**Background**

We build feed axes for machine tools. Each axis has a rolled or ground 32 × 5 ball screw, and needs a flanged ball screw nut that bolts to the slide and turns the screw's rotation into travel. Nuts are stocked without screws and fitted by our own people or by a service fitter on site. We need 12,000 a year. This is a middle-priced product: cost counts, but so does life.

**Goals**

- Carry a mean thrust of 5 kN over 80 km of travel, with 90 % of nuts surviving.
- Take an occasional peak thrust of 18.8 kN either way, with a static safety factor of at least 2.
- Run at up to 6 m/min.
- Axial play no more than 0.05 mm.
- Keep grease in and chips out at both ends. Total seal drag no more than 0.3 N m.
- Arrive with all its balls in place, and go onto the screw by hand, without tools.

**Constraints**

- Screw: ISO 3408, right hand, lead 5 mm, crest diameter 32 mm, root diameter 29.4 mm. Its gothic groove takes 3.175 mm balls on a 32.6 mm ball circle, with contact at 45°. The end journal is 25 mm.
- Mounting: DIN 69051-5 form B, size 32. Housing bore 50 H7; flange 80 mm across, 12 mm thick, 62 mm over two flats; six M8 screws on a 65 mm circle.
- Nothing may stand out beyond the 50 mm barrel inside the housing.
- Length of the nut, with its seals, no more than 60 mm.
- Grease connection: M6 × 1 in the flange rim, for a DIN 71412 nipple.
- Surroundings up to 60 °C, with oil and grease present.
- The machine's guides take side loads and stop the nut from turning. The machine also provides travel limits, and a brake on vertical axes.

# The design

**What the thrust asks for**

At 5 mm a turn, 6 m/min is 1,200 rpm and 80 km is 16 million turns. Life goes with the cube of rating over load, so I need 5 × 16^(1/3) = 12.6 kN of dynamic rating. The peak needs 18.8 × 2 = 37.6 kN static.

The screw fixes the ball and the lead, so what I can choose is the number of loaded turns. I estimate 14 kN dynamic and 43 kN static for four one-turn circuits, still to be proved by test. Rating grows with turns to the power of about 0.86, so three circuits give 14 × 0.75^0.86 = 10.9 kN, or only 52 km. Four it is.

**Bringing the balls back inside a 50 mm barrel**

A return tube over the outside is the familiar way. A tube 4.4 mm thick, lying 0.15 mm off the screw and bent on a 5.5 mm radius, reaches 24.5 mm from the axis. That leaves 0.5 mm for a clamp below the housing bore. I choose internal returns: in each circuit a small deflector lifts the balls over one crest of the screw and sets them down one lead back.

Each deflector sits in a round-ended slot through the barrel wall, 6.5 × 13.5 mm and slanted 35° to follow the crossing. A slot takes up 10.5 mm of length. In one row the slots would have to be three leads apart, since two leads are only 10 mm. Four of them would then span 45 + 10.5 = 55.5 mm, and with a 4.2 mm seal recess at each end the nut would pass 60 mm. So I step them 1.25 leads, which turns each slot 90° from the last and puts them 6.25 mm apart. The nut comes out 53 mm long, and 130° of groove stays free of balls between circuits.

The returning ball's centre rises 1.6 mm, to a radius of 17.9 mm. Its underside is then at 16.31 mm, 0.31 mm over the crest. The channel is 3.4 mm wide in the middle and widens to 4 mm at its mouths, so a ball that arrives slightly off line is guided in. Its walls reach down to a radius of 16.15 mm: under the ball centres, yet 0.15 mm off the screw. The channel stays open toward the screw, so a moulding core can draw out of it.

Before each mouth the nut's groove flares until its roof is 0.16 mm clear of the ball, so the ball gives up its load gradually and not on the slot's edge. The loop is about 104.76 mm long. Thirty-two balls fill 101.6 mm of it and leave 3.16 mm, just under one ball of slack; a thirty-third would not fit. Six are idle in the return and run-ins, so 4 × 26 = 104 carry load. At the peak that is 18,800 / 104 / sin 45° = 256 N on each contact, if they share evenly.

**The body**

The groove is a gothic arch of 1.68 mm radius, 0.53 of the ball diameter. I allow 0.005 mm at each flank. With the same on the screw, axial play is 4 × 0.005 / sin 45° = 0.028 mm. Larger balls can take it up.

Thrust runs through the barrel wall into the flange. From groove floor to barrel surface the wall is 7.1 mm. Where a section cuts two slots, about 900 mm² remains, so 18.8 kN gives 21 MPa. Even four times that at the slots' ends, 84 MPa, is small beside the core's yield strength of over 400 MPa. Contact stress decides the steel, not wall stress: 16MnCr5, carburised to about 60 HRC on the raceway, with a tough core.

Cut from 80 mm bar, each blank would weigh 2.1 kg, over three times the finished nut. At 12,000 a year I forge it. Barrel, flange seat and groove are turned in one chucking so that they run true to each other; slots, bolt holes and port are milled. After hardening, the groove is lapped, and the barrel is ground. The barrel is 49.98 mm, with a relief at the shoulder for the wheel.

Thread grinding would correct more error than a lap. I accept lapping because it needs simpler plant, but its stock of 0.03 mm a flank only just covers the movement I expect in hardening. The final groove is therefore the least proven surface here, and the first nuts go onto a master screw. This stays open: the movement has to be measured on hardened trial bodies before release, and if the stock doesn't cover it, the groove must be thread-ground.

**Small pieces in quantity**

The 48,000 deflectors a year have an S-shaped channel that would be slow to mill, so they are metal injection moulded in 17-4PH stainless. They go in from the bore. Two ball-shaped lugs seat in the empty groove, line the channel up with the track and take the balls' outward push. Oil-proof epoxy, 0.05 to 0.1 mm thick, seals the slot and keeps the deflector from sinking inward. Thrust never passes through them.

Each end has a moulded TPU wiper with a 0.7 mm lip, cut to the screw's cross-section and pressing about 0.2 mm on it. A plain round lip would leave the groove open to chips. Because the outline must stay in phase with the helix, a peg keeps the wiper from turning. A sprung wire ring holds it in, which needs only a 1 mm land outside its groove.

The grease port leads through a 2 mm passage into the bore just behind the front wiper. An M6 set screw closes it until the nipple goes in. Balls and set screw are bought.

**Getting the nut onto the screw**

Without a screw the balls would fall into the bore. A PVC tube of 29.3 mm, just under the screw's root, keeps them out in their groove. The fitter holds its square end against the start of the thread and winds the nut on; the screw pushes the tube out as it takes over the balls. The tube's 26.9 mm bore passes over the 25 mm journal.

The price is that only the wiper lips and the grease hold the tube. They are meant to hold its own weight, 0.1 N, and not the nut's. The nut must be lifted by its body, and the packing needs a tie through the tube. Pulling the tube out without a screw behind it spills the balls. The tie isn't in the model yet; it must be designed to come off by hand, and carry a warning of this.

**Order of assembly**

Wash the body, bond in the four deflectors and wipe the channels clean. Press in the front wiper and spring its ring in. Grease the groove and stick 32 balls into each circuit from the rear. Slide the tube in from the front, chamfer first, then fit the rear wiper over it and its ring. Seal and screw in the plug, and try the nut on a master screw.

**Check against the brief**

- 80 km at 5 kN: to be tested. The estimated 14 kN gives (14/5)³ = 22 million turns, or 110 km.
- 18.8 kN peak, factor 2: to be tested; 43 / 18.8 = 2.3 by estimate.
- 6 m/min: to be tested, mainly for the returns.
- Play up to 0.05 mm: 0.028 mm by design; to be tested on lapped nuts.
- Grease in, chips out: to be tested. The wipers hold no pressure.
- Seal drag up to 0.3 N m: to be tested; I expect under 0.1 N m for each wiper.
- Balls in place on arrival: to be tested, and dependent on the packing tie, which is still to be drawn.
- Fitting by hand, without tools: to be tested; the tube needs no tool, but the balls' passage from it to the screw is unproven. It depends on how the screw's thread starts, which I have to ask the buyer.
- Screw and mounting sizes: met by design, with 3.175 mm balls on a 32.6 mm circle, a 49.98 mm barrel for 50 H7, a flange 80 mm across, 12 mm thick and 62 mm over its flats, and six 9 mm holes on 65 mm; the groove is still to be gauged.
- Nothing beyond the barrel: met; the deflectors lie about 4 mm below its surface.
- Length up to 60 mm: met, 53 mm.
- M6 grease connection: met, M6 × 1 and 8 mm deep in the flange rim.
- 60 °C with oil: to be tested, above all for the epoxy bond.
- Middle price: not costed.

design.py (build123d, millimetres) builds the pieces and their assembly, and ends with product, the parts list, where each made piece names the folder of its shop programs. Its other words: bodies: what moves as one, the first standing still; joins: how the copies of a body hold; joints: a tree, each at 0 in the pose drawn; holds_by: the pair that keeps a setting, or hand, or load; flexible: thin and springy; order: each copy with the way it comes from, and how far; show: about six seconds of the product at work; stands: false if it is held, hung or bolted down; mounted: what a wall, door or bench holds; comes_out: pulls right out; tube: a soft hose that may be pinched shut; part_of: the larger machine; carries: the load of its use; yearly: how many are made in a year; spec: the ratings, loads, sizes and flows of such a product.

FILE: design.py
"""Flanged ball screw nut 32 x 5, right hand, with four one-turn circuits, on its shipping tube."""
import math

from build123d import *


LENGTH = 53

# Mounting faces: DIN 69051-5 form B, ball nut 32
BARREL_D = 49.98  # 50 g6, for a housing bored 50 H7
FLANGE_D, FLANGE_T, FLATS = 80, 12, 62
BOLT_D, BOLT_CIRCLE = 9, 65
BOLT_ANGLES = (0, 45, 135, 180, 225, 315)
EDGE = 0.5
RELIEF_D, RELIEF_R, RELIEF_W, RELIEF_RAMP = 49.4, 0.8, 2.5, 1.1  # grinding relief DIN 509 E

# Raceway: ISO 3408, for a screw 32 x 5
SCREW_D, LEAD = 32, 5
BALL_D, BALL_CIRCLE, BORE_D = 3.175, 32.6, 32.8
ARCH_R, CONTACT = 1.68, 45  # gothic arch, lapped to size after hardening
BALL_PLAY = 0.005  # at each flank: 0.03 of axial play on the screw; oversize balls preload it
ARCH_OFFSET = ARCH_R - BALL_D / 2 - BALL_PLAY
BALLS, IDLE_BALLS = 32, 6  # in each circuit, and of these in its return and run-ins
THRUST = 18800

# Ball returns
CIRCUITS = 4
CIRCUIT_STEP = 1.25  # turns of the groove from slot to slot
FIRST_SLOT_Z, FIRST_SLOT_ANGLE = 21, 225
SLOT_L, SLOT_W, SLOT_SLANT, SLOT_EDGE = 13.5, 6.5, 35, 0.4
BOND_LINE, DEFLECTOR_DRAFT = 0.05, 0.5  # epoxy fills and seals the gap round each deflector
DEFLECTOR_BORE = 32.3  # its face just clears the screw, so the channel's walls reach under the balls' centres
DEFLECTOR_FOOT, DEFLECTOR_TOP, CROWN_R = 15, 20.7, 21  # from the nut's axis
CHANNEL_W, CHANNEL_DRAFT, FUNNEL = 3.4, 1, 0.3  # it widens by the funnel a side toward each mouth
RETURN_ANGLE, LIFT = 20, 1.6  # half the return's span, and a ball's rise over the crest
RUN_IN_R, RUN_IN_RISE = 5, 0.05  # the groove flares on this radius to meet each mouth, its roof a little higher
MOUTH_R = CHANNEL_W / 2 + FUNNEL
RUN_IN_X = BALL_CIRCLE / 2 - FUNNEL + RUN_IN_RISE
LUG_ANGLE = 11
GATE_FLAT = 5  # from the deflector's middle; keeps the gate's stub off the slot's wall

# Wipers and their rings
RECESS_D, RECESS_EDGE, LAND = 38.4, 0.2, 1
RECESS_R = 0.8
RING_GROOVE_D, RING_GROOVE_W = 39.4, 1.3
WIRE_D, RING_SIDES, RING_BEND_R = 1.2, 9, 3
RING_GAP, RING_GAP_ANGLE = 4, 80
WIPER_T, RIM_BORE, RIM_GRIP = 2, 35.6, 0.2  # the rim is this tight a side
LIP_T, LIP_GRIP = 0.7, 0.2  # the lip presses this far on the screw's crest, flanks and root
DISH_D, DISH_W, DISH_DEPTH = 35, 3.5, 0.8
PEG_D, PEG_HOLE_D, PEG_L, PEG_HOLE_DEPTH, PEG_CIRCLE = 1.8, 2, 1.2, 1.5, 36.2  # keeps the wiper from turning
PEG_LEAD_IN = 0.4
WIPER_Z = LAND + WIRE_D
RECESS_DEPTH = WIPER_Z + WIPER_T

# Grease port: M6 x 1 for a DIN 71412 nipple
PORT_D, PORT_DEPTH, PORT_ANGLE = 6, 8, 22.5
PORT_CORE_D, PORT_CORE_DEPTH, PASSAGE_D = 5, 11, 2
SPOT_D, SPOT_DEPTH = 14, 0.8  # the nipple's seat, which nicks the rim's edges
PLUG_L, PLUG_KEY, PLUG_SUNK = 6, 3, 0.5  # ISO 4026 M6 x 6

# Shipping tube: sized within 0.1, just under the screw's root diameter
TUBE_D, TUBE_WALL, TUBE_OUT = 29.3, 1.2, 10
TUBE_L = 70
NOSE_L, NOSE_DROP = 1.5, 0.5  # leads the rear end past lips and balls

LOW = (Align.CENTER, Align.CENTER, Align.MIN)
GROOVE_Z = (FIRST_SLOT_Z - LEAD / 2 - LEAD * FIRST_SLOT_ANGLE / 360) % LEAD  # the groove's height at angle 0
SLOTS = [(FIRST_SLOT_Z + n * CIRCUIT_STEP * LEAD, (FIRST_SLOT_ANGLE + n * CIRCUIT_STEP * 360) % 360) for n in range(CIRCUITS)]
RETURNS = [Location((0, 0, z), angle) for z, angle in SLOTS]
PORT = Rot(Z=PORT_ANGLE) * Location((FLANGE_D / 2 - SPOT_DEPTH, 0, FLANGE_T / 2), (0, 90, 0))


def polar(r, angle, z=0):
    return Vector(r, 0, z).rotate(Axis.Z, angle)


def groove_angle(z):
    return 360 * (z - GROOVE_Z) / LEAD


ARCH_CENTRE = Vector(BALL_CIRCLE / 2, 0) - polar(ARCH_OFFSET, CONTACT)
# The rear end is the front end turned over about a line on which the helix falls onto itself
ENDS = [Location(), Location((0, 0, LENGTH), 2 * groove_angle(LENGTH / 2)) * Rot(X=180)]
WIPERS = [end * Location((0, 0, WIPER_Z), groove_angle(WIPER_Z + LIP_T / 2)) for end in ENDS]
PEG = Pos(PEG_CIRCLE / 2, 0, WIPER_T)


def ball_centre(angle):
    """A closed circuit, by the angle from its deflector: a helix, and an S that lifts the ball one lead back."""
    t = max(-1, min(1, angle / RETURN_ANGLE))
    rise, back = math.cos(t * math.pi / 2) ** 2, t + math.sin(t * math.pi) / math.pi
    return polar(BALL_CIRCLE / 2 + LIFT * rise, angle, LEAD * (angle / 360 - back / 2))


MOUTHS = [place * Location((0, 0, ball_centre(angle).Z), angle) for place in RETURNS for angle in (RETURN_ANGLE, -RETURN_ANGLE)]


def groove_turn():
    """One turn of the gothic arch, swept along the helix of the balls."""
    with BuildPart() as turn:
        with BuildLine():
            Helix(LEAD, LEAD, BALL_CIRCLE / 2)
        with BuildSketch(Plane.XZ):
            with Locations(ARCH_CENTRE):
                Circle(ARCH_R)
            mirror(about=Plane.XZ, mode=Mode.INTERSECT)
        sweep(is_frenet=True)
    return turn.part


def make_body():
    groove = groove_turn()
    with BuildPart() as body:
        with BuildSketch():  # flange
            Circle(FLANGE_D / 2)
            Rectangle(FLANGE_D, FLATS, mode=Mode.INTERSECT)
        extrude(amount=FLANGE_T)
        with Locations([polar(BOLT_CIRCLE / 2, angle) for angle in BOLT_ANGLES]):
            Hole(BOLT_D / 2)
        chamfer(body.edges().filter_by(Plane.XY), EDGE)
        with BuildSketch(Plane.XZ):  # barrel
            neck, land = RELIEF_D / 2, FLANGE_T + RELIEF_W
            Polygon((0, FLANGE_T), (neck, FLANGE_T), (neck, land - RELIEF_RAMP), (BARREL_D / 2, land),
                    (BARREL_D / 2, LENGTH), (0, LENGTH), align=None)
        revolve(axis=Axis.Z)
        fillet(body.edges().sort_by_distance((neck, 0, FLANGE_T))[0], RELIEF_R)
        chamfer(body.edges().sort_by(Axis.Z)[-1], EDGE)
        for place in RETURNS:  # deflector slots
            with BuildSketch(Plane(place * Plane.YZ.location)):
                SlotOverall(SLOT_L, SLOT_W, rotation=-SLOT_SLANT)
            extrude(amount=BARREL_D, mode=Mode.SUBTRACT)
            barrel = max(body.faces().filter_by(GeomType.CYLINDER), key=lambda face: face.area)
            chamfer(barrel.inner_wires().sort_by(Axis.Z)[-1].edges(), SLOT_EDGE)
        Hole(BORE_D / 2)
        with BuildSketch(Plane.XZ) as recess:  # wiper recesses and ring grooves
            Rectangle(RECESS_D / 2, RECESS_DEPTH, align=Align.MIN)
            fillet(recess.vertices().sort_by_distance((0, 0))[-1], RECESS_R)
            Polygon((RECESS_D / 2, 0), (RECESS_D / 2 + RECESS_EDGE, 0), (RECESS_D / 2, RECESS_EDGE), align=None)
            with Locations((0, LAND)):
                Rectangle(RING_GROOVE_D / 2, RING_GROOVE_W, align=Align.MIN)
            mirror(about=Plane.ZX.offset(LENGTH / 2))
        revolve(axis=Axis.Z, mode=Mode.SUBTRACT)
        with Locations(WIPERS), Locations(PEG):
            Cylinder(PEG_HOLE_D / 2, 2 * PEG_HOLE_DEPTH, mode=Mode.SUBTRACT)
        with Locations(PORT):
            Cylinder(SPOT_D / 2, SPOT_D, align=LOW, mode=Mode.SUBTRACT)
            CounterBoreHole(PORT_CORE_D / 2, PORT_D / 2, PORT_DEPTH, PORT_CORE_DEPTH)
            Hole(PASSAGE_D / 2, FLANGE_D / 2)
        with Locations([(0, 0, GROOVE_Z + z) for z in range(0, LENGTH, LEAD)]):
            add(groove, mode=Mode.SUBTRACT)
        with Locations(MOUTHS), Locations((RUN_IN_X - RUN_IN_R, 0)):  # run-ins, where the balls take up their load
            Torus(RUN_IN_R, MOUTH_R, rotation=(0, 0, 180), mode=Mode.SUBTRACT)
    return body.part


def return_channel():
    """The S-shaped channel: round roof, upright walls, and a funnel at each end."""
    with BuildPart() as channel:
        for angle in range(-RETURN_ANGLE - 6, RETURN_ANGLE + 7, 2):
            way, wider = ball_centre(angle + 1) - ball_centre(angle - 1), FUNNEL * abs(angle) / RETURN_ANGLE
            with BuildSketch(Plane(ball_centre(angle), x_dir=Vector(1, 0, 0).cross(way), z_dir=way)):
                with BuildLine():
                    roof = CenterArc((0, -wider), CHANNEL_W / 2 + wider, CHANNEL_DRAFT, 180 - 2 * CHANNEL_DRAFT)
                    right = PolarLine(roof @ 0, MOUTH_R, direction=-(roof % 0))
                    left = PolarLine(roof @ 1, MOUTH_R, direction=roof % 1)
                    Line(left @ 1, right @ 1)
                make_face()
        loft()
    return channel.part


def deflector_blank():
    with BuildPart() as lug:  # half a ball on a round stem
        with BuildSketch():
            SlotCenterPoint((-BALL_D / 2, 0), (0, 0), BALL_D)
            split(bisect_by=Plane.XZ)
        revolve(axis=Axis.X)
    with BuildPart() as blank:
        with BuildSketch(Plane.YZ.offset(DEFLECTOR_FOOT)):
            SlotOverall(SLOT_L - 2 * BOND_LINE, SLOT_W - 2 * BOND_LINE, rotation=-SLOT_SLANT)
        extrude(amount=DEFLECTOR_TOP - DEFLECTOR_FOOT, taper=DEFLECTOR_DRAFT)
        Cylinder(CROWN_R, SLOT_L, rotation=(0, 0, 180), mode=Mode.INTERSECT)
        fillet(blank.edges().filter_by(lambda edge: edge.center().X > DEFLECTOR_TOP - 1), EDGE)
        split(bisect_by=Plane((DEFLECTOR_FOOT, 0, GATE_FLAT)).rotated((0, DEFLECTOR_DRAFT, 0)), keep=Keep.BOTTOM)
        with Locations([polar(BALL_CIRCLE / 2, side * LUG_ANGLE, side * LEAD * (0.5 + LUG_ANGLE / 360)) for side in (1, -1)]):
            add(lug.part)  # the lugs seat in the idle groove and line the channel up with the track
    return blank.part


def make_deflector():
    with BuildPart() as deflector:
        add(deflector_blank())
        Cylinder(DEFLECTOR_BORE / 2, SLOT_L, rotation=(0, 0, 180), mode=Mode.SUBTRACT)
        add(return_channel(), mode=Mode.SUBTRACT)
    return deflector.part


def lip_point(angle):
    """The lip's edge in the screw's groove, by the angle from the root; where the dish sinks it, it follows the helix on."""
    corner = LEAD * abs(angle) / 360 + LIP_T / 2
    r = BALL_CIRCLE - ARCH_CENTRE.X - math.sqrt((ARCH_R + LIP_GRIP) ** 2 - (corner - ARCH_CENTRE.Y) ** 2)
    sunk = DISH_DEPTH * (DISH_D / 2 - r) / DISH_W
    return polar(r, angle + 360 * sunk / LEAD)


def make_wiper():
    # Drawn as moulded; fitted, its rim is squeezed and its lip is bent aside
    dish, rim, outer = DISH_D / 2, RIM_BORE / 2, RECESS_D / 2 + RIM_GRIP
    with BuildPart() as wiper:
        with BuildSketch(Plane.XZ):  # a rim, and a thin, dished lip
            Polygon((dish - DISH_W, DISH_DEPTH), (dish, 0), (outer, 0), (outer, WIPER_T - RECESS_R), (outer - RECESS_R, WIPER_T),
                    (rim, WIPER_T), (rim, LIP_T), (dish, LIP_T), (dish - DISH_W, DISH_DEPTH + LIP_T), align=None)
        revolve(axis=Axis.Z)
        with BuildSketch():
            with BuildLine():
                flanks = Spline([lip_point(angle) for angle in range(-99, 100, 9)])
                ThreePointArc(flanks @ 1, (LIP_GRIP - SCREW_D / 2, 0), flanks @ 0)
            make_face()
        extrude(amount=WIPER_T, both=True, mode=Mode.SUBTRACT)
        with BuildSketch(Plane(PEG).offset(PEG_L)):
            Circle(PEG_D / 2)
        extrude(amount=LIP_T - WIPER_T - PEG_L)
        chamfer(wiper.edges().sort_by(Axis.Z)[-1], PEG_LEAD_IN)
    return wiper.part


def ring_line():
    """The wire's centre line: a polygon, open at one corner, whose bends bear on the groove's floor."""
    corner = RING_GROOVE_D / 2 - WIRE_D / 2 + RING_BEND_R * (1 / math.cos(math.pi / RING_SIDES) - 1)
    corners = [polar(corner, 360 * n / RING_SIDES) for n in range(RING_SIDES)]
    start, end = (corners[0] + (corners[n] - corners[0]).normalized() * RING_GAP / 2 for n in (1, -1))
    with BuildLine() as line:
        FilletPolyline(start, *corners[1:], end, radius=RING_BEND_R)
    return line.wire()


def make_retaining_ring():
    line = ring_line()
    with BuildPart() as ring:
        with BuildSketch(Plane(line @ 0, z_dir=line % 0)):
            Circle(WIRE_D / 2)
        sweep(path=line)
    return ring.part


def make_shipping_tube():
    with BuildPart() as tube:
        Cylinder(TUBE_D / 2, TUBE_L, align=LOW)
        end = tube.faces().sort_by(Axis.Z)[-1]
        chamfer(end.edges(), NOSE_DROP, NOSE_L, reference=end)
        Hole(TUBE_D / 2 - TUBE_WALL)
    return tube.part


def make_ball():
    with BuildPart() as ball:
        Sphere(BALL_D / 2)
    return ball.part


def make_port_plug():
    with BuildPart() as plug:
        with BuildSketch():
            Circle(PORT_D / 2)
        extrude(amount=-PLUG_L)
        chamfer(plug.edges().sort_by(Axis.Z)[0], PORT_D / 10)
        with BuildSketch():
            RegularPolygon(PLUG_KEY / 2, 6, major_radius=False)
        extrude(amount=-0.4 * PLUG_L, mode=Mode.SUBTRACT)
    return plug.part


NUT = Pos(Z=FLATS / 2) * Plane.YZ.location
TRACK = Spline([ball_centre(angle) for angle in range(-180, 180, 2)], periodic=True)
BALL_PLACES = [NUT * place * Pos(TRACK @ (0.5 + side * (n + 0.5) / BALLS))
               for place in RETURNS for n in range(BALLS // 2) for side in (1, -1)]
LOADED_BALLS = [f"Ball-{n + 1}" for n in range(CIRCUITS * BALLS) if n % BALLS >= IDLE_BALLS]


def from_bore(copy, place):
    """An assembly step: in along the bore, then outward into its seat."""
    return {"put": [copy], "path": [Vector(0, -place.position.Y, FLATS / 2 - place.position.Z) / 2, [LENGTH, 0, 0]]}


if __name__ == "__main__":
    deflector, ball, wiper, ring = make_deflector(), make_ball(), make_wiper(), make_retaining_ring()
    assembly = Compound(children=[
        NUT * make_body(),  # Body-1
        *[NUT * place * deflector for place in RETURNS],  # Deflector
        *[place * ball for place in BALL_PLACES],  # Ball
        *[NUT * place * wiper for place in WIPERS],  # Wiper
        *[NUT * end * Location((0, 0, LAND + WIRE_D / 2), RING_GAP_ANGLE) * ring for end in ENDS],  # Retaining ring
        NUT * PORT * Pos(Z=-PLUG_SUNK) * make_port_plug(),  # Port plug-1
        NUT * Pos(Z=-TUBE_OUT) * make_shipping_tube(),  # Shipping tube-1
    ])

product = {
    "name": "Flanged ball screw nut 32 x 5",
    "yearly": 12000,
    "part_of": "ball screw axis of a machine tool",
    "stands": False,
    "mounted": ["Body-1"],  # bolted to the machine's slide
    "pieces": {
        "Body": {"folder": "body", "material": "case-hardening steel 16MnCr5", "finish": "#6b6664 steel"},
        "Deflector": {"folder": "deflector", "material": "stainless steel 17-4PH", "finish": "#55514d steel"},
        "Wiper": {"folder": "wiper", "material": "TPU", "finish": "black plastic"},
        "Retaining ring": {"folder": "retaining_ring", "material": "spring steel", "finish": "steel", "flexible": True},
        "Shipping tube": {"folder": "shipping_tube", "material": "PVC", "finish": "#77767c plastic"},
        "Ball": {"bought": f"BALL {BALL_D}"},
        "Port plug": {"bought": f"ISO4026 M{PORT_D}x{PLUG_L}"},
    },
    "bodies": {"nut": ["Body-1"], "tube": ["Shipping tube-1"]},
    "joins": [*[[f"Deflector-{n + 1}", "Body-1", "glue"] for n in range(CIRCUITS)],  # oil-proof epoxy; the lugs take the balls' push
              *[[f"Retaining ring-{n}", "Body-1", "snap"] for n in (1, 2)],
              ["Port plug-1", "Body-1", "glue"]],  # low-strength thread sealant, which a hex key undoes
    # The smooth tube turns and slides inside the balls, braked by the wipers, until the machine's screw has pushed it out.
    # The nut then runs on that screw for all its length, one lead a turn, and does not lock on it
    "joints": [{"name": "run", "type": "turn-slide", "on": "nut", "moves": "tube", "at": NUT.position, "axis": [1, 0, 0],
                "range": [TUBE_OUT - TUBE_L + FIRST_SLOT_Z, TUBE_OUT + LENGTH], "comes_out": True, "holds_by": ["Wiper-1", "Shipping tube-1"]}],
    "order": [
        {"put": ["Body-1"]},
        *[from_bore(f"Deflector-{n}", NUT * place * Pos(X=DEFLECTOR_TOP)) for n, place in enumerate(RETURNS, 1)],
        *[{"put": [copy], "from": [-1, 0, 0], "travel": 2 * TUBE_OUT} for copy in ("Wiper-1", "Retaining ring-1")],
        *[from_bore(f"Ball-{n}", place) for n, place in enumerate(BALL_PLACES, 1)],  # grease holds them until the tube is in
        {"put": ["Shipping tube-1"], "from": [-1, 0, 0], "travel": TUBE_L},
        *[{"put": [copy], "from": [1, 0, 0], "travel": 2 * TUBE_OUT} for copy in ("Wiper-2", "Retaining ring-2")],
        {"put": ["Port plug-1"], "from": Plane(NUT * PORT).z_dir, "travel": PORT_DEPTH},
    ],
    "show": [{"move": {"run.turn": 360 * turns, "run.slide": LEAD * turns}, "seconds": seconds} for turns, seconds in ((-3, 2), (4, 3), (0, 1.5))],
    "carries": [{"on": LOADED_BALLS, "newtons": THRUST, "way": [1, 0, 0]}],
    "spec": {
        "size": [TUBE_L, FLANGE_D, FLATS],
        "grams": 620,
        "mates": [["Body-1", "ball nut 32", [FLANGE_T, 0, FLATS / 2], [1, 0, 0]], ["Body-1", "M6"]],
        "loads": [{"on": "Body-1", "newtons": THRUST, "way": [1, 0, 0]}],  # the balls' thrust, which the flange passes on to the slide
    },
}
